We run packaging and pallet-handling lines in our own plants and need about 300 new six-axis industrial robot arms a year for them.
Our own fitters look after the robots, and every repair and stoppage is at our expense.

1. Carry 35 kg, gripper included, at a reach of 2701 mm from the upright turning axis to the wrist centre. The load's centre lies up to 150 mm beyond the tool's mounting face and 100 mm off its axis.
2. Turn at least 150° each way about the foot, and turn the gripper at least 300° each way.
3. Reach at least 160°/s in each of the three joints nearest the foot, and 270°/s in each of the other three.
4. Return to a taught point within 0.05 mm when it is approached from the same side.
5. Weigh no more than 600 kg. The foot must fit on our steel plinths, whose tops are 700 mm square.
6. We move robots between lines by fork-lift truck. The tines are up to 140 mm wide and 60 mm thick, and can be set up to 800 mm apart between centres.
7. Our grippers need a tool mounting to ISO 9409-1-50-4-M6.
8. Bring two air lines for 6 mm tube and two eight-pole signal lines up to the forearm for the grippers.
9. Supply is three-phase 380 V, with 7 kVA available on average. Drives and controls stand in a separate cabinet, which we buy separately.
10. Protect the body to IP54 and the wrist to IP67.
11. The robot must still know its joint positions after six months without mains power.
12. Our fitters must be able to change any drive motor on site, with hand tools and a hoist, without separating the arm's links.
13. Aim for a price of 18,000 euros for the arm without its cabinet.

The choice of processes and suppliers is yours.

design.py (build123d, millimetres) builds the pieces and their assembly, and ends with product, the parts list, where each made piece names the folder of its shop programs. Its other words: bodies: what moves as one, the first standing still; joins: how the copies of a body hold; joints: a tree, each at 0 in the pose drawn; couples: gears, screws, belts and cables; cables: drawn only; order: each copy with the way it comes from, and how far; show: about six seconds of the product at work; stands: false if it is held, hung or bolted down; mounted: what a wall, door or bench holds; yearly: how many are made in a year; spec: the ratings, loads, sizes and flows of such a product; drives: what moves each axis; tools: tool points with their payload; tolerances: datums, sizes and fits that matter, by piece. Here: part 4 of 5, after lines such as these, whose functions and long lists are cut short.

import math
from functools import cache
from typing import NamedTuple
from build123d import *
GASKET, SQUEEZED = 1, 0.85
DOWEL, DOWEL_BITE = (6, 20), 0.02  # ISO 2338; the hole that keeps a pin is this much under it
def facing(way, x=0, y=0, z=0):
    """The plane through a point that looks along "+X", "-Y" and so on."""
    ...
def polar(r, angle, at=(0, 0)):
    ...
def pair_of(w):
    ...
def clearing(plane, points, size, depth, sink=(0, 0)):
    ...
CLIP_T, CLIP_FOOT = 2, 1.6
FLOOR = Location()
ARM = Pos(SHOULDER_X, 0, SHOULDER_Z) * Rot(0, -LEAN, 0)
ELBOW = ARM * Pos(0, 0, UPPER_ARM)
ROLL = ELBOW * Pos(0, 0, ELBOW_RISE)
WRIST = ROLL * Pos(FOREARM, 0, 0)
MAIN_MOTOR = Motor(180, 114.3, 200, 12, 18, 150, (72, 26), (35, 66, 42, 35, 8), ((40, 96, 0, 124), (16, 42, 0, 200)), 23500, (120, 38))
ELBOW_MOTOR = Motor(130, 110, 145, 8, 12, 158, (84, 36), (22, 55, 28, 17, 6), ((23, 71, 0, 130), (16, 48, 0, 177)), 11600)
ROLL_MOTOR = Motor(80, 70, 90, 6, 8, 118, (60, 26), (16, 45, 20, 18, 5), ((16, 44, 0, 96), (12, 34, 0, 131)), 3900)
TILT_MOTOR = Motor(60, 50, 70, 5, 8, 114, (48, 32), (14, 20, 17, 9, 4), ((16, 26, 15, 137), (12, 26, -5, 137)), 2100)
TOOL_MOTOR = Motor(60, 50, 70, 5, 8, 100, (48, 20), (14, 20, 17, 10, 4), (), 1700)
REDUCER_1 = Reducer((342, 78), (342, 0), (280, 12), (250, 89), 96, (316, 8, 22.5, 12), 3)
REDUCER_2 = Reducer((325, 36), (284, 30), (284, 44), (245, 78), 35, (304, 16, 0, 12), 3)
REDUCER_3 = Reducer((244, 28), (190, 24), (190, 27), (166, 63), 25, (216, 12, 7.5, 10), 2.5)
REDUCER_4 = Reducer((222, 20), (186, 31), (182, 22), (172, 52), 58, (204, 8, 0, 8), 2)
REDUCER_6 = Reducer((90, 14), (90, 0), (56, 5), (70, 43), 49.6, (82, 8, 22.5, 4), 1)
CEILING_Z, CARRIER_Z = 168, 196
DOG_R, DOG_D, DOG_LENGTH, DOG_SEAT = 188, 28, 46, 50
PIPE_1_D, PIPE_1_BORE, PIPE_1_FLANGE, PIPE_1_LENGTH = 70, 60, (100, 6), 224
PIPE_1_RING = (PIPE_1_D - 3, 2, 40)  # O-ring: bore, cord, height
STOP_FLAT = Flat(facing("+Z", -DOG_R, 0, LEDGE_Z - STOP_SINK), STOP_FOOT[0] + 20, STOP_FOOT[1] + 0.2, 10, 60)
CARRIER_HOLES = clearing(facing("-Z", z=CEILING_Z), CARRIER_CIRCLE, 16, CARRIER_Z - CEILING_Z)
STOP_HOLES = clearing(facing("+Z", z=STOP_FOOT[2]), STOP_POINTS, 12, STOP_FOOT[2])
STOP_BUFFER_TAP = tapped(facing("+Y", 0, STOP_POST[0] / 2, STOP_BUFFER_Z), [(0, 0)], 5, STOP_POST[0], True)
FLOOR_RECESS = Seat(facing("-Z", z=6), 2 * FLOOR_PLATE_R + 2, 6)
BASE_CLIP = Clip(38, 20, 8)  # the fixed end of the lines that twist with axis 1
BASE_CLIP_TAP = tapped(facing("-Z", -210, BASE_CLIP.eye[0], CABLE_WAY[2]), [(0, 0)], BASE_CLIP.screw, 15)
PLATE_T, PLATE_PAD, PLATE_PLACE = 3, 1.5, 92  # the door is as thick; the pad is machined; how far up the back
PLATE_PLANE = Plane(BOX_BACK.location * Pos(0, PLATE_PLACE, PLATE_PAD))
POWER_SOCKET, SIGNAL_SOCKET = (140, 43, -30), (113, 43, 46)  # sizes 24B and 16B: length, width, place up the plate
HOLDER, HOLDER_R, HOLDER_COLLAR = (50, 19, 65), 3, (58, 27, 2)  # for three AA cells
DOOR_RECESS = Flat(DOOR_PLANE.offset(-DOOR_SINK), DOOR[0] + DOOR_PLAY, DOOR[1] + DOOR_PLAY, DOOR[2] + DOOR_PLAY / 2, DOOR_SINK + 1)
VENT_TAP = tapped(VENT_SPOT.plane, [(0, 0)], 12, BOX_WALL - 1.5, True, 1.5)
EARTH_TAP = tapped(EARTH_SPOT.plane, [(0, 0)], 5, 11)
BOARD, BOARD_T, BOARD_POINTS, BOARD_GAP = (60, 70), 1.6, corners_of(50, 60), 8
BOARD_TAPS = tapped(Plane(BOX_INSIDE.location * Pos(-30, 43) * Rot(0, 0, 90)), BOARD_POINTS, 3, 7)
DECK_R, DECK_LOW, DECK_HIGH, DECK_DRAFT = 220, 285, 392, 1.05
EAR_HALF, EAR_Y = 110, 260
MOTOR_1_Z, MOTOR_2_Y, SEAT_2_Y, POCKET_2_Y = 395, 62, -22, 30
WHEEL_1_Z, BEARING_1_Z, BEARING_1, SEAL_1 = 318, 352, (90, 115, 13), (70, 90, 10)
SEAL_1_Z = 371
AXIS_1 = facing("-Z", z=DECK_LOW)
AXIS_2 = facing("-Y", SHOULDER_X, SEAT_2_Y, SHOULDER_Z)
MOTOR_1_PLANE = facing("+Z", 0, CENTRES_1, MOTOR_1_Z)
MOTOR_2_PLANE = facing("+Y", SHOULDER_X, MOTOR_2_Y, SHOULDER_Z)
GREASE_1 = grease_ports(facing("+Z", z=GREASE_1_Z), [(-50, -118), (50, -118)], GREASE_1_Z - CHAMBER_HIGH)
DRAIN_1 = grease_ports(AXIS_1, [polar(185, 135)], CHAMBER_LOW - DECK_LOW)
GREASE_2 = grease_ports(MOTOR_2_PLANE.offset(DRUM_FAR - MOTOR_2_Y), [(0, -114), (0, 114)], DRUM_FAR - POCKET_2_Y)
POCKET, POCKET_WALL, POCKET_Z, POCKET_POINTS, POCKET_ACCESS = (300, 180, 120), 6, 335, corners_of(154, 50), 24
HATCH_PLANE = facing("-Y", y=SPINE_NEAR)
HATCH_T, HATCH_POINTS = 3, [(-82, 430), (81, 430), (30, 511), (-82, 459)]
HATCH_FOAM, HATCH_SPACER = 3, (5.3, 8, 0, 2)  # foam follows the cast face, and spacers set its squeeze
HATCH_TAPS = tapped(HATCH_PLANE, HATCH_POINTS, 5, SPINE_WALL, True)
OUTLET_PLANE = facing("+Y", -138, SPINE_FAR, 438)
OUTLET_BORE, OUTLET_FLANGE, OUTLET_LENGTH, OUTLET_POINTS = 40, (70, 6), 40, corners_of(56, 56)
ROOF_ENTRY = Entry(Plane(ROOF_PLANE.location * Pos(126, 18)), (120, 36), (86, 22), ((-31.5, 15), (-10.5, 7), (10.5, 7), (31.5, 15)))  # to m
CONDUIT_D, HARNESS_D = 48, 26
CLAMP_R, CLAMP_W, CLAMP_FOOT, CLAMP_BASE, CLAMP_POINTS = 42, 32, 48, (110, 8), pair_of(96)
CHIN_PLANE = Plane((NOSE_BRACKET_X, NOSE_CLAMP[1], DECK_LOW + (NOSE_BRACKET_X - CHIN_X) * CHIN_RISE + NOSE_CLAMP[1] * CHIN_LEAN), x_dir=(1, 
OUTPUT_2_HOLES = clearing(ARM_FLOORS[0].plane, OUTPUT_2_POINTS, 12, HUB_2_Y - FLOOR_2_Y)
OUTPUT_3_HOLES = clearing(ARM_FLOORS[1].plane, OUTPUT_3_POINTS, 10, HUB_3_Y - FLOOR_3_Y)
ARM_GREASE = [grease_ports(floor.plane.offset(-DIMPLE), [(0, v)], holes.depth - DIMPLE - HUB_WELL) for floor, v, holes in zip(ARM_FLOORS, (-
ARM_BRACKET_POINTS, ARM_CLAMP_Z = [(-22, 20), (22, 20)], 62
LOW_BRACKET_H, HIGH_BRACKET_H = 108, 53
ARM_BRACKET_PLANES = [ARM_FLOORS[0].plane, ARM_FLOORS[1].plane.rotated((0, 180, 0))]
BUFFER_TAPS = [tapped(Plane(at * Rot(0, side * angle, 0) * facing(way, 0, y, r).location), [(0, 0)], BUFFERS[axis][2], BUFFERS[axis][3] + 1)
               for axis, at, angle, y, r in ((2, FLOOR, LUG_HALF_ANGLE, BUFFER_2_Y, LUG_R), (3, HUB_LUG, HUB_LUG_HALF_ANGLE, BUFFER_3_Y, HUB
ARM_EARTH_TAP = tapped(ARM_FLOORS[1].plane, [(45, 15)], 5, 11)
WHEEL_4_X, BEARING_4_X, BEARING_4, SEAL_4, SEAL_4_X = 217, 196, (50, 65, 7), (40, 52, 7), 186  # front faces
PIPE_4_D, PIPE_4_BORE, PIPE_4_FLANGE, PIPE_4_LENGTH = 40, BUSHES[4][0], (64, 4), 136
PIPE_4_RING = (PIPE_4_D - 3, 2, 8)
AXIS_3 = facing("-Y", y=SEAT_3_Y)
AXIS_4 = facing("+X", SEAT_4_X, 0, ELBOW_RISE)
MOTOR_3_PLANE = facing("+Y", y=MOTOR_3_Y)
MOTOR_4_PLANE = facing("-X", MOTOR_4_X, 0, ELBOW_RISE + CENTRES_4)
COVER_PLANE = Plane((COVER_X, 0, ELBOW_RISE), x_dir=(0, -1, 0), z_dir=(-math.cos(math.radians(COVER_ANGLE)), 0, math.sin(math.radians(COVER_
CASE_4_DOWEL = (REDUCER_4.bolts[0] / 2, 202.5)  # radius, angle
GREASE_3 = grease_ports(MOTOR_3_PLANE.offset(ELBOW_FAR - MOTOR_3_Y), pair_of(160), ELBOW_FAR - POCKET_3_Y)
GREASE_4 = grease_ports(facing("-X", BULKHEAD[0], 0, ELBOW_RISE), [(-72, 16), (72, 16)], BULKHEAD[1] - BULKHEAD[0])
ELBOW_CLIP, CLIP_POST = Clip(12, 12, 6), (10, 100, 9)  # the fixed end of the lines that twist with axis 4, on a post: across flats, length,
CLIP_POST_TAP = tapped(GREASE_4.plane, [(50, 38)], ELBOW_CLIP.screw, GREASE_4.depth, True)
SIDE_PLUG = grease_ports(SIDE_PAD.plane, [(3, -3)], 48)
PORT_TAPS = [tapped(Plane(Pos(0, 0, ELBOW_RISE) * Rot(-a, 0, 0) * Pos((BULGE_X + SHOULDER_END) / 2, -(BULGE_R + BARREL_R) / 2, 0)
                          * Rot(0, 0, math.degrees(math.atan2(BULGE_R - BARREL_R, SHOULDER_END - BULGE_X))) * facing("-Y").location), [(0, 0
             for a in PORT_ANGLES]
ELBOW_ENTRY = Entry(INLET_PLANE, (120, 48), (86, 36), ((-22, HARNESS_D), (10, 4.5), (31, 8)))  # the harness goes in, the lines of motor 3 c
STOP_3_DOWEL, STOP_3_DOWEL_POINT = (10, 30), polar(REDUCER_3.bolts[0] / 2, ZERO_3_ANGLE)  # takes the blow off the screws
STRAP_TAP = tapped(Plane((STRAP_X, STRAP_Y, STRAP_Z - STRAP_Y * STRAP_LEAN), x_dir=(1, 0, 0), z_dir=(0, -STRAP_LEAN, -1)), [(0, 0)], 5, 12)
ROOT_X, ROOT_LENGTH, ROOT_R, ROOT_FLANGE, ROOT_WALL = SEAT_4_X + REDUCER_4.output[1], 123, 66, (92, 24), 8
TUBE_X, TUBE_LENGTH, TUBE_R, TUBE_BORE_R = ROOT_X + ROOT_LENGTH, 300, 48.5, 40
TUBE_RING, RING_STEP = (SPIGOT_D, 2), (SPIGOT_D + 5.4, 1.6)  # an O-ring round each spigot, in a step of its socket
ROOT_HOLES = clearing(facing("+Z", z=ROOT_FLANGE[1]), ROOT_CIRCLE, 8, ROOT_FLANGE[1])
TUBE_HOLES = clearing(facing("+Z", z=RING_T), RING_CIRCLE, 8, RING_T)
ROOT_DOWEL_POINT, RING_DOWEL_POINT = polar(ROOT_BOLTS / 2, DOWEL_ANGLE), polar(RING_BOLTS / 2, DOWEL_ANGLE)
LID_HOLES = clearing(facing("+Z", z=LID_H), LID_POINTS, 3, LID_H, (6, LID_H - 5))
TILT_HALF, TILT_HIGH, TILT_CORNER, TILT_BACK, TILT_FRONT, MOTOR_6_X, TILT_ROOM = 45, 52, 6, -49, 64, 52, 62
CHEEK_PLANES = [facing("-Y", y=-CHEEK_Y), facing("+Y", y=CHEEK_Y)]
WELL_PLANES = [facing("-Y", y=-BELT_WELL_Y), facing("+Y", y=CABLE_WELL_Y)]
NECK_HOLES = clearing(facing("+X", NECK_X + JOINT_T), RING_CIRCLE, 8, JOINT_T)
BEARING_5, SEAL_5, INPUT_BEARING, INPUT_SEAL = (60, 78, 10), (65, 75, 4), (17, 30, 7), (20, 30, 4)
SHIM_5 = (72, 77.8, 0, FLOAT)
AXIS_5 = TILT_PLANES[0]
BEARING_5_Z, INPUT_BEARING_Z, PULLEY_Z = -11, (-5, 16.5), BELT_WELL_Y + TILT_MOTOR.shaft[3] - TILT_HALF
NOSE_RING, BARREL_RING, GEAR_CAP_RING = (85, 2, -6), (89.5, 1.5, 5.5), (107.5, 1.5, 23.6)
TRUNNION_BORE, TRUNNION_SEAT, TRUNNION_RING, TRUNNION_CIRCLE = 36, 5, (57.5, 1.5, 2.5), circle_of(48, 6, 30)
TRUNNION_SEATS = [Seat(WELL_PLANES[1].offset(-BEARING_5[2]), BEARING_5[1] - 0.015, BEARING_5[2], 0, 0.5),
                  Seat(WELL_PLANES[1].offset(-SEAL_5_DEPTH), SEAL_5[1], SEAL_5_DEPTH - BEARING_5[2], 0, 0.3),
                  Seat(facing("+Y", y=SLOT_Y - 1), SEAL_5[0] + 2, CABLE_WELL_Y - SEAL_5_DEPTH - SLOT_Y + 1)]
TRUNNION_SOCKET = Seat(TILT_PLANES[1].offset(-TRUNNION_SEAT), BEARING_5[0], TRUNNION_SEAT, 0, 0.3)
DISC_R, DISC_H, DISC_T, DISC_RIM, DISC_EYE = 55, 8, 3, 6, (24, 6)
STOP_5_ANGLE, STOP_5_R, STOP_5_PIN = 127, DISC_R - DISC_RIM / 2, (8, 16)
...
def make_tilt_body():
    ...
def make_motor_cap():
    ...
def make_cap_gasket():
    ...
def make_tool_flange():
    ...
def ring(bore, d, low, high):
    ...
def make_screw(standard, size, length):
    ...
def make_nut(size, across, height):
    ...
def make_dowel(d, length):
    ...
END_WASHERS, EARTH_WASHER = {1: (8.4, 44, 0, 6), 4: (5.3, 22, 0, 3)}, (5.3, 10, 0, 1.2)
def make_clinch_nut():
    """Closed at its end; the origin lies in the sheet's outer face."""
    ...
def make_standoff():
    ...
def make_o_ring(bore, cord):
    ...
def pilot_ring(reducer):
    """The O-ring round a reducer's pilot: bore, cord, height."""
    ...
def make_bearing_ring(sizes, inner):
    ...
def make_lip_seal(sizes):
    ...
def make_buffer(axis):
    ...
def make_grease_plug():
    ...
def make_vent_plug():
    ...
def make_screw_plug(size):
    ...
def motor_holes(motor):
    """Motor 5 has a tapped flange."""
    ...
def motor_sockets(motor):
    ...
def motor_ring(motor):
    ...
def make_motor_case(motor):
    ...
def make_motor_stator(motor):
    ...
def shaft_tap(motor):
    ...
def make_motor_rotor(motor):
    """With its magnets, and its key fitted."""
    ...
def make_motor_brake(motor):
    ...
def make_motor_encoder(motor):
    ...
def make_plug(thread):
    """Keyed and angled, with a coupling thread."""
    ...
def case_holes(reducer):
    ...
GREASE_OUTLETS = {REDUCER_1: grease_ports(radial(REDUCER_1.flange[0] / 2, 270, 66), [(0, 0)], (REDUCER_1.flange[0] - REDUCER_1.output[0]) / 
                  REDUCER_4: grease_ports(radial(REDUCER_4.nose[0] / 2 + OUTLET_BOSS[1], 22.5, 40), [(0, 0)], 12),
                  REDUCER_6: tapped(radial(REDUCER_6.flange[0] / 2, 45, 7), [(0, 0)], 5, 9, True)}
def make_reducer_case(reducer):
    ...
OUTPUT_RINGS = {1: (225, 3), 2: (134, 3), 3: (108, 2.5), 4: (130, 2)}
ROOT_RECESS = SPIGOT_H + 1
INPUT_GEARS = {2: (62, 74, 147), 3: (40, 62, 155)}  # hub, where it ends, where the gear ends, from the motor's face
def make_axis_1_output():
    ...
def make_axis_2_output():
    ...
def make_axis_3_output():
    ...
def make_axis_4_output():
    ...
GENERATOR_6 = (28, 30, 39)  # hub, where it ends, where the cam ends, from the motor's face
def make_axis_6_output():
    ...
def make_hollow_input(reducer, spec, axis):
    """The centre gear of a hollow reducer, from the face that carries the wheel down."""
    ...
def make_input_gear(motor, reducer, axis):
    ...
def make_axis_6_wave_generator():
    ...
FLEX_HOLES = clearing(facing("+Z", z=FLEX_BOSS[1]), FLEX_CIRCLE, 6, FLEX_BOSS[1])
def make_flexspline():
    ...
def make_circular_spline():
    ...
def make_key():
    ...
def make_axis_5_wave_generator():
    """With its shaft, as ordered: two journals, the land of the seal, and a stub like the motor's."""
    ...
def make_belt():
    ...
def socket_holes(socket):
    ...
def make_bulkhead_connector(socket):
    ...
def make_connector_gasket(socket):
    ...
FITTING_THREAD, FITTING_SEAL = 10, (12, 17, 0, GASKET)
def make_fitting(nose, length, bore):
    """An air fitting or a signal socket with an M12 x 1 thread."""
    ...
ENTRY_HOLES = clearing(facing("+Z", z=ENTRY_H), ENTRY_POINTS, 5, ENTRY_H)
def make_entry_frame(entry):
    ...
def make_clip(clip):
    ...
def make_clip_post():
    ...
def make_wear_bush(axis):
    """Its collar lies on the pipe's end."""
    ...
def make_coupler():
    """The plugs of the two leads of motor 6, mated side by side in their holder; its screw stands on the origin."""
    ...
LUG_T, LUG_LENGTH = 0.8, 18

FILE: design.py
def make_ring_terminal():
    with BuildPart() as part:
        extrude(pierced(band([(0, 0, 5), (LUG_LENGTH - 2, 0, 2)]), [(0, 0)], 5), LUG_T, (0, 0, 1))
        add(rod(facing("+X", z=2.6), 5, LUG_LENGTH - 8, LUG_LENGTH))
    return part.part


CELL_D, CELL_LENGTH, CELL_PITCH, CELL_END = 14.3, 50.3, 16, -9.5


def make_cell_holder():
    """A drawer that hangs by its collar, and is pulled out by the rib between two finger wells."""
    with BuildPart() as part:
        extrude(slab(*HOLDER[:2], HOLDER_R), HOLDER[2], (0, 0, -1))
        extrude(slab(*HOLDER_COLLAR[:2], HOLDER_R), HOLDER_COLLAR[2], (0, 0, -1))
        with BuildSketch(Plane.XY.offset(CELL_END)):
            with GridLocations(CELL_PITCH, 0, 3, 1):
                Circle(CELL_D / 2 + 0.02)
                Rectangle(CELL_D - 0.8, HOLDER[1], align=(Align.CENTER, Align.MIN))
            with Locations((0, 4)):
                Rectangle(HOLDER[0], HOLDER[1], align=(Align.CENTER, Align.MIN))
        extrude(amount=-CELL_LENGTH, mode=Mode.SUBTRACT)
        for at in pair_of(19):
            extrude(slab(16, 14, 3, at), 7, (0, 0, -1), mode=Mode.SUBTRACT)
    return part.part


def make_cell():
    return turned([(0, 0), (CELL_D / 2 - 0.4, 0), (CELL_D / 2, 0.5), (CELL_D / 2, CELL_LENGTH - 1.7), (CELL_D / 2 - 0.4, CELL_LENGTH - 1.2), (2.5, CELL_LENGTH - 1.2), (2.5, CELL_LENGTH), (0, CELL_LENGTH)])


CLAMP_HOLES = clearing(facing("+X", CLAMP_BASE[1] - CLAMP_FOOT), CLAMP_POINTS, 6, CLAMP_BASE[1])


def make_conduit_clamp(end=False):
    """At the conduit's end it carries a sleeve that narrows to the harness."""
    with BuildPart() as part:
        add(turned([(0, -CLAMP_W / 2), (CLAMP_R, -CLAMP_W / 2, 3), (CLAMP_R, CLAMP_W / 2, 3), (0, CLAMP_W / 2)]))
        add(raised(slab(CLAMP_BASE[1], CLAMP_BASE[0], 2, (CLAMP_BASE[1] / 2 - CLAMP_FOOT, 0)), Plane.XY.offset(-CLAMP_W / 2), CLAMP_W))
        add(raised(slab(CLAMP_FOOT - 4, 2 * CLAMP_R - 8, at=(-CLAMP_FOOT / 2, 0)), Plane.XY.offset(1 - CLAMP_W / 2), CLAMP_W - 2))
        if end:
            add(turned([(0, 0), (27, 0), (27, 36), (32, 36, 3), (32, 44, 3), (0, 44)]))
        add(rod(Plane.XY, CONDUIT_D + 1, -CLAMP_W, 30), mode=Mode.SUBTRACT)
        add(rod(Plane.XY, HARNESS_D + 8, 0, 50), mode=Mode.SUBTRACT)
        machine(CLAMP_HOLES)
    return part.part


OUTLET_HOLES = clearing(facing("+Z", z=OUTLET_FLANGE[1]), OUTLET_POINTS, 5, OUTLET_FLANGE[1])


def make_conduit_flange():
    with BuildPart() as part:
        extrude(slab(OUTLET_FLANGE[0], OUTLET_FLANGE[0], 7), OUTLET_FLANGE[1], (0, 0, 1))
        add(raised(disc(30), Plane.XY, OUTLET_LENGTH, edge=3))
        add(rod(Plane.XY, CONDUIT_D + 1, OUTLET_FLANGE[1], OUTLET_LENGTH), mode=Mode.SUBTRACT)
        add(rod(Plane.XY, HARNESS_D + 0.5, 0, OUTLET_LENGTH), mode=Mode.SUBTRACT)
        machine(OUTLET_HOLES)
    return part.part


# ---------------------------------------------------------------- where things sit

def up(z):
    return Pos(0, 0, z)


def spin(angle):
    return Rot(0, 0, angle)


FLIP = Rot(180, 0, 0)
PIPE_1_AT, STOP_AT, DOG_AT = up(CEILING_Z), STOP_FLAT.plane.location, facing("-Z", DOG_R, 0, DECK_LOW).location
PLATE_AT, DOOR_AT = (plane.offset(SQUEEZED).location for plane in (PLATE_PLANE, DOOR_RECESS.plane))
HOLDER_AT, BOARD_AT = DOOR_RECESS.plane.location, BOARD_TAPS.plane.location * up(BOARD_GAP)
EARTH_WASHERS_AT, FLOOR_PLATE_AT = [EARTH_TAP.places()[0], ARM * ARM_EARTH_TAP.places()[0]], FLOOR_RECESS.plane.offset(SQUEEZED).location
EARTHS_AT = [at * up(EARTH_WASHER[3]) * spin(-90) for at in EARTH_WASHERS_AT]
AIR_INLETS_AT = [PLATE_AT * at for at in AIR_INLET_HOLES.places(SQUEEZED)]
SOCKETS_AT = [PLATE_AT * Pos(0, socket[2], PLATE_T + SQUEEZED) for socket in (POWER_SOCKET, SIGNAL_SOCKET)]
CASE_1_AT, CASE_2_AT, CASE_3_AT, CASE_4_AT = AXIS_1.location, AXIS_2.location, ELBOW * AXIS_3.location, ELBOW * AXIS_4.location
AXIS_5_AT, CASE_6_AT = WRIST * AXIS_5.location, WRIST * AXIS_6.location
OUTPUT_2_AT = ARM * facing("-Y", y=SEAT_2_Y).location
MOTOR_1_AT, MOTOR_2_AT = MOTOR_1_PLANE.location * FLIP * spin(180), MOTOR_2_PLANE.location * FLIP * spin(180)
MOTOR_3_AT, MOTOR_4_AT = ELBOW * MOTOR_3_PLANE.location * FLIP * spin(180), ELBOW * MOTOR_4_PLANE.location * FLIP
SLED_AT = WRIST * SLED_PLANE.location
MOTOR_5_AT, MOTOR_6_AT = SLED_AT, WRIST * facing("+X", MOTOR_6_X).location
ROTOR_1_AT, ROTOR_4_AT = MOTOR_1_AT * spin(-90), MOTOR_4_AT * spin(-90)  # a pinion's tooth points at the wheel
PINION_1_AT, PINION_4_AT = ROTOR_1_AT * up(MAIN_MOTOR.shaft[3]), ROTOR_4_AT * up(ROLL_MOTOR.shaft[3])
WHEEL_1_AT, WHEEL_4_AT = up(WHEEL_1_Z) * spin(-90), ROLL * facing("-X", WHEEL_4_X).location * spin(90)
BEARING_1_AT, BEARING_4_AT = up(BEARING_1_Z), ROLL * facing("-X", BEARING_4_X).location
SEAL_1_AT, SEAL_4_AT = up(SEAL_1_Z + SEAL_1[2]) * FLIP, ROLL * facing("+X", SEAL_4_X - SEAL_4[2]).location
POCKETS_AT = [spin(angle) * Pos(0, -EAR_Y - POCKET[1] / 2, POCKET_Z) for angle in (0, 180)]
HATCH_AT, OUTLET_AT, NOSE_BRACKET_AT = HATCH_PLANE.offset(HATCH_SPACER[3]).location, OUTLET_PLANE.location, CHIN_PLANE.location * NOSE_FOOT.location.inverse()
BRACKETS_AT = [ARM * plane.location * spin(90) for plane in ARM_BRACKET_PLANES]
CLAMPS_AT = [NOSE_BRACKET_AT * Pos(NOSE_FACE_X + CLAMP_FOOT, 0, NOSE_FACE_Z) * Rot(90, 0, 0), *(at * Pos(ARM_CLAMP_Z, 0, h + CLAMP_FOOT) * Rot(0, -90, 0) for at, h in zip(BRACKETS_AT, (LOW_BRACKET_H, HIGH_BRACKET_H)))]
STOP_3_AT, COVER_AT, STRAP_AT = CASE_3_AT * up(REDUCER_3.flange[1]), ELBOW * COVER_PLANE.offset(SQUEEZED).location, ELBOW * STRAP_TAP.plane.location
PIPE_4_AT, ROOT_AT, TUBE_AT = (ROLL * facing(way, x).location for way, x in (("-X", ROOT_X - ROOT_RECESS), ("+X", ROOT_X), ("+X", TUBE_X)))
LIDS_AT = [WRIST * plane.offset(SQUEEZED).location for plane in CHEEK_PLANES]
PULLEYS_AT = [MOTOR_5_AT * up(TILT_MOTOR.shaft[3]), AXIS_5_AT * up(PULLEY_Z)]
JACK_AT = SLED_AT * JACK_TAP.plane.location
TRUNNION_AT = WRIST * TRUNNION_SOCKET.plane.location

BEARINGS_5_AT, INPUT_BEARINGS_AT = [AXIS_5_AT * up(BEARING_5_Z), WRIST * TRUNNION_SEATS[0].plane.location], [AXIS_5_AT * up(z) for z in INPUT_BEARING_Z]
SHIM_5_AT = BEARINGS_5_AT[0] * up(BEARING_5[2])
SEAL_5_AT, INPUT_SEAL_AT = WRIST * TRUNNION_SEATS[1].plane.location * up(SEAL_5[2]) * FLIP, AXIS_5_AT * up(GEAR_CAP_END + INPUT_SEAL[2]) * FLIP
WELL = WRIST * WELL_PLANES[1].location
BASE_CLIP_AT, POST_AT = BASE_CLIP_TAP.places()[0] * spin(90), ELBOW * CLIP_POST_TAP.places()[0]
ELBOW_CLIP_AT = POST_AT * up(CLIP_POST[1]) * spin(-90)
WRIST_CLIPS_AT = [WELL * Pos(*at, lift) * spin(90) for at, lift in ((WRIST_CLIP_POINT, 0), (SPIRAL_CLIP_POINT, DISC_H), (DISC_CLIP_POINT, DISC_H))]
LEAD_CLIP_AT, COUPLER_AT = WELL * Pos(LEAD_CLIP_POINT) * spin(-90), WELL * Pos(COUPLER_POINT)
BUSHES_AT = {axis: [at * up(length), at * up(-flange[1]) * FLIP] for axis, at, length, flange in ((1, PIPE_1_AT, PIPE_1_LENGTH, PIPE_1_FLANGE), (4, PIPE_4_AT, PIPE_4_LENGTH, PIPE_4_FLANGE))}
ENTRIES_AT = [ROOF_ENTRY.plane.location, ELBOW * ELBOW_ENTRY.plane.location]
DOWELS_AT = [at * up(-DOWEL[1] / 2) for at in (ELBOW * AXIS_4.location * Pos(polar(*CASE_4_DOWEL)), ROOT_AT * Pos(ROOT_DOWEL_POINT), TUBE_AT * Pos(RING_DOWEL_POINT), TUBE_AT * Pos(*RING_DOWEL_POINT, TUBE_LENGTH))]
CAP_AT, TOOL_AT = WRIST * CAP_TAPS.plane.offset(SQUEEZED).location, CASE_6_AT * up(REDUCER_6.output[1])
GASKET_DOWN = up(-(GASKET + SQUEEZED) / 2)
BUFFERS_AT = [STOP_AT * STOP_BUFFER_TAP.plane.location, STOP_AT * spin(180) * STOP_BUFFER_TAP.plane.location, *(ARM * taps.plane.location for taps in BUFFER_TAPS)]


def plug_at(motor, at, socket, angle):
    return at * motor_sockets(motor)[socket].plane.location * spin(angle)


MAIN_PLUGS_AT, POWER_PLUG_AT = [plug_at(MAIN_MOTOR, MOTOR_1_AT, 0, -90), plug_at(MAIN_MOTOR, MOTOR_2_AT, 0, 180)], plug_at(ELBOW_MOTOR, MOTOR_3_AT, 0, 180)
MOTOR_PLUGS_AT = [plug_at(MAIN_MOTOR, MOTOR_1_AT, 1, -90), plug_at(MAIN_MOTOR, MOTOR_2_AT, 1, 180), plug_at(ELBOW_MOTOR, MOTOR_3_AT, 1, 180), plug_at(ROLL_MOTOR, MOTOR_4_AT, 0, 180), plug_at(TILT_MOTOR, MOTOR_5_AT, 0, 0)]
SMALL_PLUGS_AT = [plug_at(ROLL_MOTOR, MOTOR_4_AT, 1, 180), plug_at(TILT_MOTOR, MOTOR_5_AT, 1, 180)]
GREASE_PLUGS_AT = [*GREASE_1.places(), *GREASE_2.places(), *(ARM * taps.places()[0] for taps in ARM_GREASE), *(ELBOW * at for taps in (GREASE_3, GREASE_4, SIDE_PLUG) for at in taps.places()), *DRAIN_1.places(),
                   CASE_1_AT * GREASE_OUTLETS[REDUCER_1].plane.location, CASE_4_AT * GREASE_OUTLETS[REDUCER_4].plane.location]
WRIST_PLUGS_AT = [WRIST * TILT_PLUG.plane.location, CASE_6_AT * GREASE_OUTLETS[REDUCER_6].plane.location, *(AXIS_5_AT * at for at in OIL_TAPS.places())]
PORTS_AT = [ELBOW * taps.plane.location for taps in PORT_TAPS]
CLINCH_NUTS_AT = [PLATE_AT * at for at in SOCKET_NUTS.places()]
CELLS_AT = [HOLDER_AT * Pos(k * CELL_PITCH, 0, CELL_END - CELL_LENGTH) for k in (-1, 0, 1)]


class Screws(NamedTuple):
    standard: str
    size: int
    length: int
    places: list
    body: str


def on(frames, holes):
    return [frame * place for frame in (frames if isinstance(frames, list) else [frames]) for place in holes.places()]


def cap(size, length, places, body):
    return Screws("ISO4762", size, length, places, body)


def button(size, length, places, body):
    return Screws("ISO7380", size, length, places, body)


# Cap screws are class 12.9, button heads 10.9. All go in with thread lock, which also seals those in through holes; names say so only where the grip is short.
# Screws over rubber gaskets are set by torque, to a squeeze of 15%.
SCREWS = {
    "Axis 1 output screw": cap(16, 55, on(FLOOR, CARRIER_HOLES), "base"),
    "Axis 1 pipe screw": cap(5, 16, on(PIPE_1_AT, PIPE_1_HOLES), "base"),
    "Floor plate screw": button(5, 10, on(FLOOR_PLATE_AT, FLOOR_HOLES), "base"),
    "Axis 1 stop screw": cap(12, 45, on(STOP_AT, STOP_HOLES), "base"),
    "Box screw": button(5, 10, on(PLATE_AT, PLATE_HOLES), "base"),
    "Connector screw": cap(4, 10, on(SOCKETS_AT[0], socket_holes(POWER_SOCKET)) + on(SOCKETS_AT[1], socket_holes(SIGNAL_SOCKET)), "base"),
    "Earth screw": button(5, 10, [EARTHS_AT[0] * up(LUG_T)], "base"),
    "Base clip screw": button(8, 14, [BASE_CLIP_AT * up(CLIP_FOOT)], "base"),
    "Door screw": Screws("ISO10642", 3, 8, on(DOOR_AT, DOOR_HOLES), "base"),
    "Board screw": button(3, 6, on(BOARD_AT, BOARD_HOLES), "base"),
    "Axis 1 wheel screw": cap(6, 35, on(WHEEL_1_AT, AXIS_1_WHEEL.holes), "axis 1 wheel"),
    "Axis 1 case screw": cap(12, 100, on(CASE_1_AT, case_holes(REDUCER_1)), "turret"),
    "Axis 1 pinion screw, thread lock": cap(8, 25, [PINION_1_AT * up(AXIS_1_PINION.length - AXIS_1_PINION.recess[1] + END_WASHERS[1][3])], "axis 1 rotor"),
    "Axis 1 motor screw": cap(12, 35, on(MOTOR_1_AT, motor_holes(MAIN_MOTOR)), "turret"),
    "Dog screw": cap(8, 100, [DOG_AT * up(DOG_LENGTH - DOG_BORE[1])], "turret"),
    "Pocket screw, thread lock": cap(12, 25, on(POCKETS_AT, POCKET_HOLES), "turret"),
    "Access plate screw": button(5, 16, on(HATCH_AT, clearing(facing("+Z", z=HATCH_T), HATCH_POINTS, 5, HATCH_T)), "turret"),
    "Conduit flange screw": cap(5, 16, on(OUTLET_AT, OUTLET_HOLES), "turret"),
    "Turret entry screw": cap(5, 25, on(ENTRIES_AT[0], ENTRY_HOLES), "turret"),
    "Nose bracket screw, thread lock": cap(6, 16, on(NOSE_BRACKET_AT, NOSE_BRACKET_HOLES), "turret"),
    "Nose clamp screw": cap(6, 14, on(CLAMPS_AT[0], CLAMP_HOLES), "turret"),
    "Axis 2 case screw": cap(12, 55, on(CASE_2_AT, case_holes(REDUCER_2)), "turret"),
    "Axis 2 motor screw": cap(12, 35, on(MOTOR_2_AT, motor_holes(MAIN_MOTOR)), "turret"),
    "Axis 2 input screw": cap(8, 100, [MOTOR_2_AT * up(INPUT_GEARS[2][2])], "axis 2 rotor"),
    "Axis 2 output screw": cap(12, 50, on(ARM, OUTPUT_2_HOLES), "upper arm"),
    "Axis 3 output screw": cap(10, 40, on(ARM, OUTPUT_3_HOLES), "upper arm"),
    "Arm bracket screw, thread lock": cap(6, 16, on(BRACKETS_AT, ARM_BRACKET_HOLES), "upper arm"),
    "Arm clamp screw": cap(6, 14, on(CLAMPS_AT[1:], CLAMP_HOLES), "upper arm"),
    "Arm earth screw": button(5, 10, [EARTHS_AT[1] * up(LUG_T)], "upper arm"),
    "Axis 3 case screw": cap(10, 50, on(CASE_3_AT, case_holes(REDUCER_3))[:10], "elbow"),
    "Axis 3 stop screw": cap(10, 70, on(STOP_3_AT, STOP_3_HOLES), "elbow"),
    "Axis 3 motor screw": cap(8, 25, on(MOTOR_3_AT, motor_holes(ELBOW_MOTOR)), "elbow"),
    "Axis 3 input screw": cap(6, 120, [MOTOR_3_AT * up(INPUT_GEARS[3][2])], "axis 3 rotor"),
    "Axis 4 case screw": cap(8, 35, on(CASE_4_AT, case_holes(REDUCER_4)), "elbow"),
    "Axis 4 motor screw": cap(6, 20, on(MOTOR_4_AT, motor_holes(ROLL_MOTOR)), "elbow"),
    "Axis 4 pinion screw, thread lock": cap(5, 16, [PINION_4_AT * up(AXIS_4_PINION.length + END_WASHERS[4][3])], "axis 4 rotor"),
    "Axis 4 wheel screw": cap(4, 20, on(WHEEL_4_AT, AXIS_4_WHEEL.holes), "axis 4 wheel"),
    "Elbow cover screw": button(5, 16, on(COVER_AT, COVER_HOLES), "elbow"),
    "Strap screw": button(5, 14, on(STRAP_AT, STRAP_HOLE), "elbow"),
    "Elbow entry screw": cap(5, 25, on(ENTRIES_AT[1], ENTRY_HOLES), "elbow"),
    "Elbow clip screw": button(6, 10, [ELBOW_CLIP_AT * up(CLIP_FOOT)], "elbow"),
    "Axis 4 pipe screw": cap(4, 12, on(PIPE_4_AT, PIPE_4_HOLES), "forearm"),
    "Root screw": cap(8, 40, on(ROOT_AT, ROOT_HOLES), "forearm"),
    "Tube screw": cap(8, 30, on(TUBE_AT, TUBE_HOLES), "forearm"),
    "Neck screw": cap(8, 25, on(WRIST, NECK_HOLES), "forearm"),
    "Gear set screw": cap(4, 25, on(AXIS_5_AT, GEAR_CAP_HOLES), "forearm"),
    "Keeper screw": button(4, 8, on(WELL, KEEPER_HOLES), "forearm"),
    "Wrist clip screw": button(4, 8, [at * up(CLIP_FOOT) for at in (WRIST_CLIPS_AT[0], LEAD_CLIP_AT, COUPLER_AT)], "forearm"),
    "Spiral clip screw": button(4, 16, [WRIST_CLIPS_AT[1] * up(CLIP_FOOT)], "forearm"),
    "Axis 5 motor screw": cap(5, 12, on(SLED_AT, SLED_HOLES), "forearm"),
    "Motor plate screw": cap(4, 10, on(WRIST, SLED_TAPS._replace(plane=SLED_PLANE.offset(SLED_T))), "forearm"),
    "Jack bolt": Screws("ISO4017", 4, JACK_LENGTH, [JACK_AT * up(JACK_OUT)], "forearm"),
    "Wrist cover screw": cap(3, 12, on(LIDS_AT, LID_HOLES), "forearm"),
    "Motor pulley screw": button(4, 12, [PULLEYS_AT[0] * up(PULLEY_LENGTH + RETAINER_T)], "axis 5 rotor"),
    "Reducer pulley screw": button(4, 12, [PULLEYS_AT[1] * up(PULLEY_LENGTH + RETAINER_T)], "axis 5 input"),
    "Flexspline screw, thread lock": cap(6, 16, on(AXIS_5_AT, FLEX_HOLES), "tilt body"),
    "Trunnion screw": cap(5, 35, on(WELL, DISC_HOLES), "tilt body"),
    "Disc clip screw": button(4, 8, [WRIST_CLIPS_AT[2] * up(CLIP_FOOT)], "tilt body"),
    "Axis 6 motor screw": cap(5, 16, on(MOTOR_6_AT, motor_holes(TOOL_MOTOR)), "tilt body"),
    "Axis 6 case screw": cap(4, 20, on(CASE_6_AT, case_holes(REDUCER_6)), "tilt body"),
    "Motor cap screw": cap(4, 12, on(CAP_AT, CAP_HOLES), "tilt body"),
    "Axis 6 input screw": cap(4, 30, [MOTOR_6_AT * up(GENERATOR_6[2])], "axis 6 rotor"),
    "Tool flange screw": cap(4, 16, on(TOOL_AT, TOOL_HOLES), "flange"),
}


def screws(name):
    standard, size, length, places, _ = SCREWS[name]
    return [place * make_screw(standard, size, length) for place in places]


def copies(places, piece):
    return [place * piece for place in places]


def pilot_o_ring(at, reducer):
    return shaft_o_ring(at, *pilot_ring(reducer))


def shaft_o_ring(at, bore, cord, z):
    return at * up(z) * make_o_ring(bore, cord)


def face_o_ring(at, z, bore, cord):
    return at * up(z - 0.3 * cord) * make_o_ring(bore, cord)


MAIN_MOTORS_AT = [MOTOR_1_AT, MOTOR_2_AT]

if __name__ == "__main__":
    assembly = Compound(children=[
        FLOOR * make_base(),  # Base-1
        CASE_1_AT * make_axis_1_output(),  # Axis 1 reducer output-1
        face_o_ring(CASE_1_AT, REDUCER_1.output[1], *OUTPUT_RINGS[1]),  # Axis 1 output O-ring-1
        PIPE_1_AT * make_axis_1_pipe(),  # Axis 1 pipe-1
        shaft_o_ring(PIPE_1_AT, *PIPE_1_RING),  # Axis 1 pipe O-ring-1
        FLOOR_PLATE_AT * make_floor_plate(),  # Floor plate-1
        FLOOR_PLATE_AT * GASKET_DOWN * make_floor_gasket(),  # Floor gasket-1
        *screws("Floor plate screw"),  # Floor plate screw
        STOP_AT * make_axis_1_stop(),  # Axis 1 stop-1
        *copies(BUFFERS_AT[:2], make_buffer(1)),  # Axis 1 buffer
        *copies(BUSHES_AT[1], make_wear_bush(1)),  # Axis 1 wear bush
        BASE_CLIP_AT * make_clip(BASE_CLIP),  # Base clip-1
        *screws("Base clip screw"),  # Base clip screw
        PLATE_AT * make_connector_plate(),  # Connector plate-1
        PLATE_AT * GASKET_DOWN * make_plate_gasket(),  # Plate gasket-1
        VENT_TAP.places()[0] * make_vent_plug(),  # Vent plug-1
        SOCKETS_AT[0] * make_bulkhead_connector(POWER_SOCKET),  # Power connector-1
        SOCKETS_AT[1] * make_bulkhead_connector(SIGNAL_SOCKET),  # Signal connector-1
        SOCKETS_AT[0] * GASKET_DOWN * make_connector_gasket(POWER_SOCKET),  # Power connector gasket-1
        SOCKETS_AT[1] * GASKET_DOWN * make_connector_gasket(SIGNAL_SOCKET),  # Signal connector gasket-1
        *copies(AIR_INLETS_AT + PORTS_AT[2:4], make_fitting(14, 18, 6.2)),  # Air fitting
        *copies([at * GASKET_DOWN for at in AIR_INLETS_AT], ring(*FITTING_SEAL)),  # Fitting seal
        *copies([PLATE_AT * at * FLIP for at in AIR_INLET_HOLES.places(-PLATE_T)], make_nut(12, 18, 6)),  # Fitting nut
        DOOR_AT * make_battery_door(),  # Battery door-1
        *copies(CLINCH_NUTS_AT, make_clinch_nut()),  # Clinch nut
        DOOR_AT * GASKET_DOWN * make_door_gasket(),  # Door gasket-1
        HOLDER_AT * make_cell_holder(),  # Cell holder-1
        *copies(CELLS_AT, make_cell()),  # Backup cell
        *copies(BOARD_TAPS.places(), make_standoff()),  # Standoff
        BOARD_AT * make_battery_board(),  # Battery board-1
        *screws("Axis 1 output screw"),  # Axis 1 output screw
        *screws("Axis 1 pipe screw"),  # Axis 1 pipe screw
        *screws("Axis 1 stop screw"),  # Axis 1 stop screw
        *screws("Box screw"),  # Box screw
        *screws("Connector screw"),  # Connector screw
        *copies(EARTH_WASHERS_AT, ring(*EARTH_WASHER)),  # Earth washer
        *copies(EARTHS_AT, make_ring_terminal()),  # Earth terminal
        *screws("Earth screw"),  # Earth screw
        *screws("Door screw"),  # Door screw
        *screws("Board screw"),  # Board screw
        CASE_1_AT * make_reducer_case(REDUCER_1),  # Axis 1 reducer case-1
        pilot_o_ring(CASE_1_AT, REDUCER_1),  # Axis 1 case O-ring-1
        WHEEL_1_AT * make_hollow_input(REDUCER_1, AXIS_1_WHEEL, 1),  # Axis 1 reducer input-1
        WHEEL_1_AT * make_axis_1_wheel(),  # Axis 1 wheel-1
        BEARING_1_AT * make_bearing_ring(BEARING_1, True),  # Axis 1 bearing inner ring-1
        BEARING_1_AT * make_bearing_ring(BEARING_1, False),  # Axis 1 bearing outer ring-1
        SEAL_1_AT * make_lip_seal(SEAL_1),  # Axis 1 lip seal-1
        FLOOR * make_turret(),  # Turret-1
        MOTOR_1_AT * make_motor_case(MAIN_MOTOR),  # Axis 1 motor case-1
        MOTOR_1_AT * make_motor_stator(MAIN_MOTOR),  # Axis 1 motor stator-1
        ROTOR_1_AT * make_motor_rotor(MAIN_MOTOR),  # Axis 1 motor rotor-1
        MOTOR_1_AT * make_motor_brake(MAIN_MOTOR),  # Axis 1 motor brake-1
        MOTOR_1_AT * make_motor_encoder(MAIN_MOTOR),  # Axis 1 motor encoder-1
        PINION_1_AT * make_axis_1_pinion(),  # Axis 1 pinion-1
        PINION_1_AT * up(AXIS_1_PINION.length - AXIS_1_PINION.recess[1]) * ring(*END_WASHERS[1]),  # Axis 1 end washer-1
        *[face_o_ring(at, 0, *motor_ring(MAIN_MOTOR)) for at in MAIN_MOTORS_AT],  # Main motor O-ring
        DOG_AT * make_axis_1_dog(),  # Axis 1 dog-1
        *copies(POCKETS_AT, make_fork_pocket()),  # Fork pocket
        HATCH_AT * make_access_plate(),  # Access plate-1
        HATCH_AT * up(-(HATCH_FOAM + HATCH_SPACER[3]) / 2) * make_access_gasket(),  # Access gasket-1
        *copies(HATCH_TAPS.places(), ring(*HATCH_SPACER)),  # Spacer
        OUTLET_AT * make_conduit_flange(),  # Conduit flange-1
        NOSE_BRACKET_AT * make_nose_bracket(),  # Nose bracket-1
        *copies(CLAMPS_AT[:2], make_conduit_clamp()),  # Conduit clamp
        ENTRIES_AT[0] * make_entry_frame(ROOF_ENTRY),  # Turret cable entry-1
        *copies(GREASE_PLUGS_AT, make_grease_plug()),  # Grease plug
        *copies(MAIN_PLUGS_AT, make_plug(40)),  # Main plug
        POWER_PLUG_AT * make_plug(23),  # Power plug-1
        *copies(MOTOR_PLUGS_AT, make_plug(16)),  # Motor plug
        *copies(SMALL_PLUGS_AT, make_plug(12)),  # Small plug
        CASE_2_AT * make_reducer_case(REDUCER_2),  # Axis 2 reducer case-1
        pilot_o_ring(CASE_2_AT, REDUCER_2),  # Axis 2 case O-ring-1
        MOTOR_2_AT * make_motor_case(MAIN_MOTOR),  # Axis 2 motor case-1
        MOTOR_2_AT * make_motor_stator(MAIN_MOTOR),  # Axis 2 motor stator-1
        MOTOR_2_AT * make_motor_rotor(MAIN_MOTOR),  # Axis 2 motor rotor-1
        MOTOR_2_AT * make_motor_brake(MAIN_MOTOR),  # Axis 2 motor brake-1
        MOTOR_2_AT * make_motor_encoder(MAIN_MOTOR),  # Axis 2 motor encoder-1
        MOTOR_2_AT * make_input_gear(MAIN_MOTOR, REDUCER_2, 2),  # Axis 2 reducer input-1
        *screws("Axis 1 wheel screw"),  # Axis 1 wheel screw
        *screws("Axis 1 case screw"),  # Axis 1 case screw
        *screws("Axis 1 pinion screw, thread lock"),  # Axis 1 pinion screw, thread lock
        *screws("Axis 1 motor screw"),  # Axis 1 motor screw
        *screws("Dog screw"),  # Dog screw
        *screws("Pocket screw, thread lock"),  # Pocket screw, thread lock
        *screws("Access plate screw"),  # Access plate screw
        *screws("Conduit flange screw"),  # Conduit flange screw
        *screws("Turret entry screw"),  # Turret entry screw
        *screws("Nose bracket screw, thread lock"),  # Nose bracket screw, thread lock
        *screws("Nose clamp screw"),  # Nose clamp screw
        *screws("Axis 2 case screw"),  # Axis 2 case screw
        *screws("Axis 2 motor screw"),  # Axis 2 motor screw
        *screws("Axis 2 input screw"),  # Axis 2 input screw
        OUTPUT_2_AT * make_axis_2_output(),  # Axis 2 reducer output-1
        face_o_ring(OUTPUT_2_AT, REDUCER_2.output[1], *OUTPUT_RINGS[2]),  # Axis 2 output O-ring-1
        ARM * make_upper_arm(),  # Upper arm-1
        *copies(BUFFERS_AT[2:4], make_buffer(2)),  # Axis 2 buffer
        *copies(BUFFERS_AT[4:], make_buffer(3)),  # Axis 3 buffer
        BRACKETS_AT[0] * make_low_bracket(),  # Low bracket-1
        BRACKETS_AT[1] * make_high_bracket(),  # High bracket-1
        CLAMPS_AT[2] * make_conduit_clamp(end=True),  # End clamp-1
        CASE_3_AT * make_axis_3_output(),  # Axis 3 reducer output-1
        face_o_ring(CASE_3_AT, REDUCER_3.output[1], *OUTPUT_RINGS[3]),  # Axis 3 output O-ring-1
        *screws("Axis 2 output screw"),  # Axis 2 output screw
        *screws("Axis 3 output screw"),  # Axis 3 output screw
        *screws("Arm bracket screw, thread lock"),  # Arm bracket screw, thread lock
        *screws("Arm clamp screw"),  # Arm clamp screw
        *screws("Arm earth screw"),  # Arm earth screw
        CASE_3_AT * make_reducer_case(REDUCER_3),  # Axis 3 reducer case-1
        pilot_o_ring(CASE_3_AT, REDUCER_3),  # Axis 3 case O-ring-1
        STOP_3_AT * make_axis_3_stop(),  # Axis 3 stop-1
        STOP_3_AT * Pos(*STOP_3_DOWEL_POINT, -STOP_3_DOWEL[1] / 2) * make_dowel(*STOP_3_DOWEL),  # Axis 3 stop dowel-1
        ELBOW * make_elbow_housing(),  # Elbow housing-1
        MOTOR_3_AT * make_motor_case(ELBOW_MOTOR),  # Axis 3 motor case-1
        MOTOR_3_AT * make_motor_stator(ELBOW_MOTOR),  # Axis 3 motor stator-1
        MOTOR_3_AT * make_motor_rotor(ELBOW_MOTOR),  # Axis 3 motor rotor-1

        MOTOR_3_AT * make_motor_brake(ELBOW_MOTOR),  # Axis 3 motor brake-1
        MOTOR_3_AT * make_motor_encoder(ELBOW_MOTOR),  # Axis 3 motor encoder-1
        face_o_ring(MOTOR_3_AT, 0, *motor_ring(ELBOW_MOTOR)),  # Axis 3 motor O-ring-1
        MOTOR_3_AT * make_input_gear(ELBOW_MOTOR, REDUCER_3, 3),  # Axis 3 reducer input-1
        MOTOR_4_AT * make_motor_case(ROLL_MOTOR),  # Axis 4 motor case-1
        MOTOR_4_AT * make_motor_stator(ROLL_MOTOR),  # Axis 4 motor stator-1
        ROTOR_4_AT * make_motor_rotor(ROLL_MOTOR),  # Axis 4 motor rotor-1
        MOTOR_4_AT * make_motor_brake(ROLL_MOTOR),  # Axis 4 motor brake-1
        MOTOR_4_AT * make_motor_encoder(ROLL_MOTOR),  # Axis 4 motor encoder-1
        face_o_ring(MOTOR_4_AT, 0, *motor_ring(ROLL_MOTOR)),  # Axis 4 motor O-ring-1
        PINION_4_AT * make_axis_4_pinion(),  # Axis 4 pinion-1
        PINION_4_AT * up(AXIS_4_PINION.length) * ring(*END_WASHERS[4]),  # Axis 4 end washer-1
        WHEEL_4_AT * make_axis_4_wheel(),  # Axis 4 wheel-1
        BEARING_4_AT * make_bearing_ring(BEARING_4, True),  # Axis 4 bearing inner ring-1
        BEARING_4_AT * make_bearing_ring(BEARING_4, False),  # Axis 4 bearing outer ring-1
        SEAL_4_AT * make_lip_seal(SEAL_4),  # Axis 4 lip seal-1
        WHEEL_4_AT * make_hollow_input(REDUCER_4, AXIS_4_WHEEL, 4),  # Axis 4 reducer input-1
        CASE_4_AT * make_reducer_case(REDUCER_4),  # Axis 4 reducer case-1
        pilot_o_ring(CASE_4_AT, REDUCER_4),  # Axis 4 case O-ring-1
        COVER_AT * make_elbow_cover(),  # Elbow cover-1
        COVER_AT * GASKET_DOWN * make_elbow_gasket(),  # Elbow gasket-1
        *copies(PORTS_AT[:2], make_fitting(15, 9, 10)),  # Signal socket
        PORTS_AT[4] * make_screw_plug(12),  # Blanking plug-1
        ENTRIES_AT[1] * make_entry_frame(ELBOW_ENTRY),  # Elbow cable entry-1
        POST_AT * make_clip_post(),  # Clip post-1
        ELBOW_CLIP_AT * make_clip(ELBOW_CLIP),  # Elbow clip-1
        *copies(DOWELS_AT, make_dowel(*DOWEL)),  # Dowel
        STRAP_AT * make_cable_strap(),  # Cable strap-1
        *screws("Axis 3 case screw"),  # Axis 3 case screw
        *screws("Axis 3 stop screw"),  # Axis 3 stop screw
        *screws("Axis 3 motor screw"),  # Axis 3 motor screw
        *screws("Axis 3 input screw"),  # Axis 3 input screw
        *screws("Axis 4 case screw"),  # Axis 4 case screw
        *screws("Axis 4 motor screw"),  # Axis 4 motor screw
        *screws("Axis 4 pinion screw, thread lock"),  # Axis 4 pinion screw, thread lock
        *screws("Axis 4 wheel screw"),  # Axis 4 wheel screw
        *screws("Elbow cover screw"),  # Elbow cover screw
        *screws("Strap screw"),  # Strap screw
        *screws("Elbow entry screw"),  # Elbow entry screw
        *screws("Elbow clip screw"),  # Elbow clip screw
        CASE_4_AT * make_axis_4_output(),  # Axis 4 reducer output-1
        face_o_ring(CASE_4_AT, REDUCER_4.output[1], *OUTPUT_RINGS[4]),  # Axis 4 output O-ring-1
        PIPE_4_AT * make_axis_4_pipe(),  # Axis 4 pipe-1
        shaft_o_ring(PIPE_4_AT, *PIPE_4_RING),  # Axis 4 pipe O-ring-1
        *copies(BUSHES_AT[4], make_wear_bush(4)),  # Axis 4 wear bush
        ROOT_AT * make_forearm_root(),  # Forearm root-1
        TUBE_AT * make_forearm_tube(),  # Forearm tube-1
        *[shaft_o_ring(TUBE_AT, *TUBE_RING, z) for z in (-RING_STEP[1] / 2, TUBE_LENGTH + RING_STEP[1] / 2)],  # Tube O-ring
        WRIST * make_wrist_fork(),  # Wrist fork-1
        *copies(LIDS_AT, make_wrist_cover()),  # Wrist cover
        *copies([at * GASKET_DOWN for at in LIDS_AT], make_wrist_gasket()),  # Wrist gasket
        SLED_AT * make_motor_plate(),  # Motor plate-1
        JACK_AT * make_nut(4, 7, 3.2),  # Jack nut-1
        WRIST * JACK_PIN_HOLE.places(-JACK_PIN_HOLE.depth)[0] * make_dowel(*JACK_PIN),  # Jack pin-1
        MOTOR_5_AT * make_motor_case(TILT_MOTOR),  # Axis 5 motor case-1
        MOTOR_5_AT * make_motor_stator(TILT_MOTOR),  # Axis 5 motor stator-1
        MOTOR_5_AT * make_motor_rotor(TILT_MOTOR),  # Axis 5 motor rotor-1
        MOTOR_5_AT * make_motor_brake(TILT_MOTOR),  # Axis 5 motor brake-1
        MOTOR_5_AT * make_motor_encoder(TILT_MOTOR),  # Axis 5 motor encoder-1
        *copies(PULLEYS_AT, make_pulley()),  # Pulley
        *copies([at * up(PULLEY_LENGTH) for at in PULLEYS_AT], make_pulley_retainer()),  # Pulley retainer
        PULLEYS_AT[1] * up(PULLEY_RIM[1] + (PULLEY_W - BELT_W) / 2) * make_belt(),  # Timing belt-1
        AXIS_5_AT * make_gear_housing(),  # Gear housing-1
        shaft_o_ring(AXIS_5_AT, *NOSE_RING),  # Gear housing X-ring-1
        shaft_o_ring(AXIS_5_AT, *BARREL_RING),  # Gear housing O-ring-1
        SHIM_5_AT * ring(*SHIM_5),  # Axis 5 shim-1
        AXIS_5_AT * make_circular_spline(),  # Axis 5 circular spline-1
        AXIS_5_AT * make_axis_5_wave_generator(),  # Axis 5 wave generator-1
        AXIS_5_AT * up(PULLEY_Z + 0.5) * make_key(),  # Pulley key-1
        AXIS_5_AT * make_gear_cap(),  # Gear cap-1
        shaft_o_ring(AXIS_5_AT, *GEAR_CAP_RING),  # Gear cap O-ring-1
        INPUT_SEAL_AT * make_lip_seal(INPUT_SEAL),  # Input lip seal-1
        *copies(INPUT_BEARINGS_AT, make_bearing_ring(INPUT_BEARING, True)),  # Input bearing inner ring
        *copies(INPUT_BEARINGS_AT, make_bearing_ring(INPUT_BEARING, False)),  # Input bearing outer ring
        *copies(BEARINGS_5_AT, make_bearing_ring(BEARING_5, True)),  # Axis 5 bearing inner ring
        *copies(BEARINGS_5_AT, make_bearing_ring(BEARING_5, False)),  # Axis 5 bearing outer ring
        SEAL_5_AT * make_lip_seal(SEAL_5),  # Trunnion lip seal-1
        WELL * make_bearing_keeper(),  # Bearing keeper-1
        WRIST * STOP_5_HOLE.places(-STOP_5_HOLE.depth)[0] * make_dowel(*STOP_5_PIN),  # Axis 5 stop pin-1
        *copies(WRIST_CLIPS_AT, make_clip(WRIST_CLIP)),  # Wrist clip
        WELL * Pos(SPIRAL_CLIP_POINT) * ring(*CLIP_SPACER),  # Clip spacer-1
        LEAD_CLIP_AT * make_clip(LEAD_CLIP),  # Lead clip-1
        COUPLER_AT * make_coupler(),  # Axis 6 motor connector-1
        *screws("Axis 4 pipe screw"),  # Axis 4 pipe screw
        *screws("Root screw"),  # Root screw
        *screws("Tube screw"),  # Tube screw
        *screws("Neck screw"),  # Neck screw
        *screws("Gear set screw"),  # Gear set screw
        *screws("Keeper screw"),  # Keeper screw
        *screws("Wrist clip screw"),  # Wrist clip screw
        *screws("Spiral clip screw"),  # Spiral clip screw
        *screws("Axis 5 motor screw"),  # Axis 5 motor screw
        *screws("Motor plate screw"),  # Motor plate screw
        *screws("Jack bolt"),  # Jack bolt
        *screws("Wrist cover screw"),  # Wrist cover screw
        *screws("Motor pulley screw"),  # Motor pulley screw
        *screws("Reducer pulley screw"),  # Reducer pulley screw
        AXIS_5_AT * make_flexspline(),  # Axis 5 flexspline-1
        WRIST * make_tilt_body(),  # Tilt body-1
        TRUNNION_AT * make_trunnion(),  # Trunnion-1
        shaft_o_ring(TRUNNION_AT, *TRUNNION_RING),  # Trunnion O-ring-1
        WELL * make_cable_disc(),  # Cable disc-1
        MOTOR_6_AT * make_motor_case(TOOL_MOTOR),  # Axis 6 motor case-1
        MOTOR_6_AT * make_motor_stator(TOOL_MOTOR),  # Axis 6 motor stator-1
        MOTOR_6_AT * make_motor_rotor(TOOL_MOTOR),  # Axis 6 motor rotor-1
        MOTOR_6_AT * make_motor_brake(TOOL_MOTOR),  # Axis 6 motor brake-1
        MOTOR_6_AT * make_motor_encoder(TOOL_MOTOR),  # Axis 6 motor encoder-1
        face_o_ring(MOTOR_6_AT, 0, *motor_ring(TOOL_MOTOR)),  # Axis 6 motor O-ring-1
        CAP_AT * make_motor_cap(),  # Motor cap-1
        CAP_AT * GASKET_DOWN * make_cap_gasket(),  # Cap gasket-1
        *copies(WRIST_PLUGS_AT, make_screw_plug(5)),  # Wrist grease plug
        MOTOR_6_AT * make_axis_6_wave_generator(),  # Axis 6 wave generator-1
        CASE_6_AT * make_reducer_case(REDUCER_6),  # Axis 6 reducer case-1
        pilot_o_ring(CASE_6_AT, REDUCER_6),  # Axis 6 case O-ring-1
        CASE_6_AT * make_axis_6_output(),  # Axis 6 reducer output-1
        TOOL_AT * make_tool_flange(),  # Tool flange-1
        TOOL_AT * Pos(*polar(*TOOL_DOWEL_AT), -TOOL_DOWEL[1] / 2) * make_dowel(*TOOL_DOWEL),  # Tool flange dowel-1
        *screws("Flexspline screw, thread lock"),  # Flexspline screw, thread lock
        *screws("Disc clip screw"),  # Disc clip screw
        *screws("Trunnion screw"),  # Trunnion screw
        *screws("Axis 6 motor screw"),  # Axis 6 motor screw
        *screws("Axis 6 case screw"),  # Axis 6 case screw
        *screws("Motor cap screw"),  # Motor cap screw
        *screws("Axis 6 input screw"),  # Axis 6 input screw
        *screws("Tool flange screw"),  # Tool flange screw
    ])


# ---------------------------------------------------------------- the product

YELLOW, BLACK = "#fbbd16 paint", "#232325 paint"


def point(at, x=0, y=0, z=0):
    return [round(v, 3) for v in (at * Pos(x, y, z)).position]


def way(at, x=0, y=0, z=1):
    return [round(v, 5) for v in ((at * Pos(x, y, z)).position - at.position).normalized()]


def named(piece, *numbers):
    return [f"{piece}-{n}" for n in numbers or (1,)]


def each(*pieces):
    return [f"{piece}-1" for piece in pieces]


def screw_names(name):
    return named(name, *range(1, len(SCREWS[name].places) + 1))


def made(folder, material, finish):
    return {"folder": folder, "material": material, "finish": finish}


def bought(name, grams, finish, material="steel C45", holes=(), stud=None):
    """stud: size, pitch and length of a male thread under the origin."""
    threads = [thread for h in holes for thread in h.threads()]
    if stud:
        threads.append({"male": True, "d": stud[0], "pitch": stud[1], "from": [0, 0, 0], "to": [0, 0, -stud[2]]})
    return {"bought": name, "grams": grams, "finish": finish, "material": material, **({"threads": threads} if threads else {})}


def motor_pieces(axis, motor, name):
    holes = [*motor_sockets(motor), *[h for h in [motor_holes(motor)] if h.pitch]]
    return {f"Axis {axis} motor case": bought(name, round(0.4 * motor.grams), "#161617 paint", "aluminium 6061-T6", holes),
            f"Axis {axis} motor stator": bought(name, round(0.25 * motor.grams), "copper"),
            f"Axis {axis} motor rotor": bought(name, round(0.25 * motor.grams), "steel", holes=[shaft_tap(motor)]),
            f"Axis {axis} motor brake": bought(name, round(0.09 * motor.grams), "blackened steel"),
            f"Axis {axis} motor encoder": bought(name, round(0.01 * motor.grams), "green plastic", "PBT-GF30")}


def motor_fixed(axis):
    return each(*(f"Axis {axis} motor {part}" for part in ("case", "stator", "brake", "encoder")))


def motor_whole(axis):
    return motor_fixed(axis) + each(f"Axis {axis} motor rotor")


def o_ring(bore, cord, *_):
    return {"bought": f"ORING {bore:g}x{cord:g}"}


def dowel(d, length):
    return {"bought": f"ISO2338 {d}x{length}"}


def p_clip(clip, grams):
    return bought(f"rubber-lined cable clamp DIN 3016, {clip.d} x {clip.w}, for M{clip.screw}", grams, "zinc steel")


def outlet_of(reducer):
    return [GREASE_OUTLETS[reducer]]


# The gear chambers of axes 1 to 4 and 6 are filled with semi-fluid grease, which goes in on the motor's side and out beyond the gears. The gear set of axis 5 runs in oil.
REDUCERS = {1: "hollow cycloidal reducer 200C, ratio 34.86, 1960 N m rated, 4900 N m peak, with main bearings and seal",
            2: "cycloidal reducer 320E, ratio 141, 3136 N m rated, 7840 N m peak, with main bearings and seal",
            3: "cycloidal reducer 110E, ratio 100, 1078 N m rated, 2695 N m peak, with main bearings and seal",
            4: "hollow cycloidal reducer 50C, ratio 32.54, 490 N m rated, 1225 N m peak, with main bearings and seal",
            5: "flat strain wave gear set size 32, ratio 100, 151 N m continuous, 233 N m peak, up to 7000 rpm in oil",
            6: "hat-type strain wave reducer size 20, ratio 80, 61 N m continuous, 96 N m peak, with Oldham hub, seal and crossed-roller bearing of pitch 70 for a moment of 187 N m"}
BEARINGS = {"Axis 1": ("ball bearing 6818, 90 x 115 x 13", 280), "Axis 4": ("ball bearing 6810, 50 x 65 x 7", 52), "Axis 5": ("ball bearing 6812-2RS, 60 x 78 x 10", 104), "Input": ("ball bearing 6903-2RS, 17 x 30 x 7", 18)}
# the aluminium castings are supplied T6, the 42CrMo4 hardened and tempered
GEAR_STEEL, ALLOY, CAST_ALLOY, MILD = "case-hardening steel 16MnCr5", "aluminium 6061-T6", "aluminium A356", "mild steel S235"
PAINTED_SCREWS = ("Axis 1 case screw", "Axis 2 case screw", "Axis 2 output screw", "Axis 3 output screw", "Axis 3 case screw", "Axis 3 stop screw", "Axis 4 case screw", "Root screw", "Tube screw", "Neck screw",
                  "Axis 6 case screw", "Access plate screw", "Elbow cover screw", "Wrist cover screw", "Strap screw", "Nose bracket screw, thread lock", "Dog screw", "Motor cap screw")
PRECOATED_SCREWS = ("Motor pulley screw", "Reducer pulley screw")  # a short grip, on shafts that reverse

PIECES = {
    "Base": made("base", "cast iron", BLACK),
    "Axis 1 pipe": made("axis_1_pipe", MILD, "blackened steel"),
    "Floor plate": made("floor_plate", "steel DC01", BLACK),
    "Floor gasket": made("floor_gasket", "rubber NBR", "black rubber"),
    "Axis 1 stop": made("axis_1_stop", "structural steel S355", "blackened steel"),
    "Connector plate": made("connector_plate", MILD, BLACK),
    "Plate gasket": made("plate_gasket", "rubber NBR", "black rubber"),
    "Battery door": made("battery_door", MILD, BLACK),
    "Door gasket": made("door_gasket", "rubber NBR", "black rubber"),
    "Battery board": made("battery_board", "FR4", "green plastic"),
    "Turret": made("turret", "ductile iron", YELLOW),
    "Axis 1 dog": made("axis_1_dog", "alloy steel 42CrMo4", YELLOW),
    "Axis 1 pinion": made("axis_1_pinion", GEAR_STEEL, "steel"),
    "Axis 1 wheel": made("axis_1_wheel", GEAR_STEEL, "steel"),
    "Fork pocket": made("fork_pocket", MILD, "#38383a paint"),
    "Access plate": made("access_plate", MILD, YELLOW),
    "Access gasket": made("access_gasket", "foam", "black rubber"),
    "Nose bracket": made("nose_bracket", MILD, YELLOW),
    "Upper arm": made("upper_arm", "ductile iron", YELLOW),
    "Low bracket": made("low_bracket", MILD, YELLOW),
    "High bracket": made("high_bracket", MILD, YELLOW),
    "Axis 3 stop": made("axis_3_stop", "steel C45", YELLOW),
    "Elbow housing": made("elbow_housing", CAST_ALLOY, YELLOW),
    "Elbow cover": made("elbow_cover", CAST_ALLOY, YELLOW),
    "Elbow gasket": made("elbow_gasket", "rubber NBR", "black rubber"),
    "Cable strap": made("cable_strap", "structural steel S355", YELLOW),
    "Axis 4 pinion": made("axis_4_pinion", GEAR_STEEL, "steel"),
    "Axis 4 wheel": made("axis_4_wheel", GEAR_STEEL, "steel"),
    "Axis 4 pipe": made("axis_4_pipe", MILD, "blackened steel"),
    "Forearm root": made("forearm_root", CAST_ALLOY, YELLOW),
    "Forearm tube": made("forearm_tube", CAST_ALLOY, YELLOW),
    "Wrist fork": made("wrist_fork", CAST_ALLOY, YELLOW),
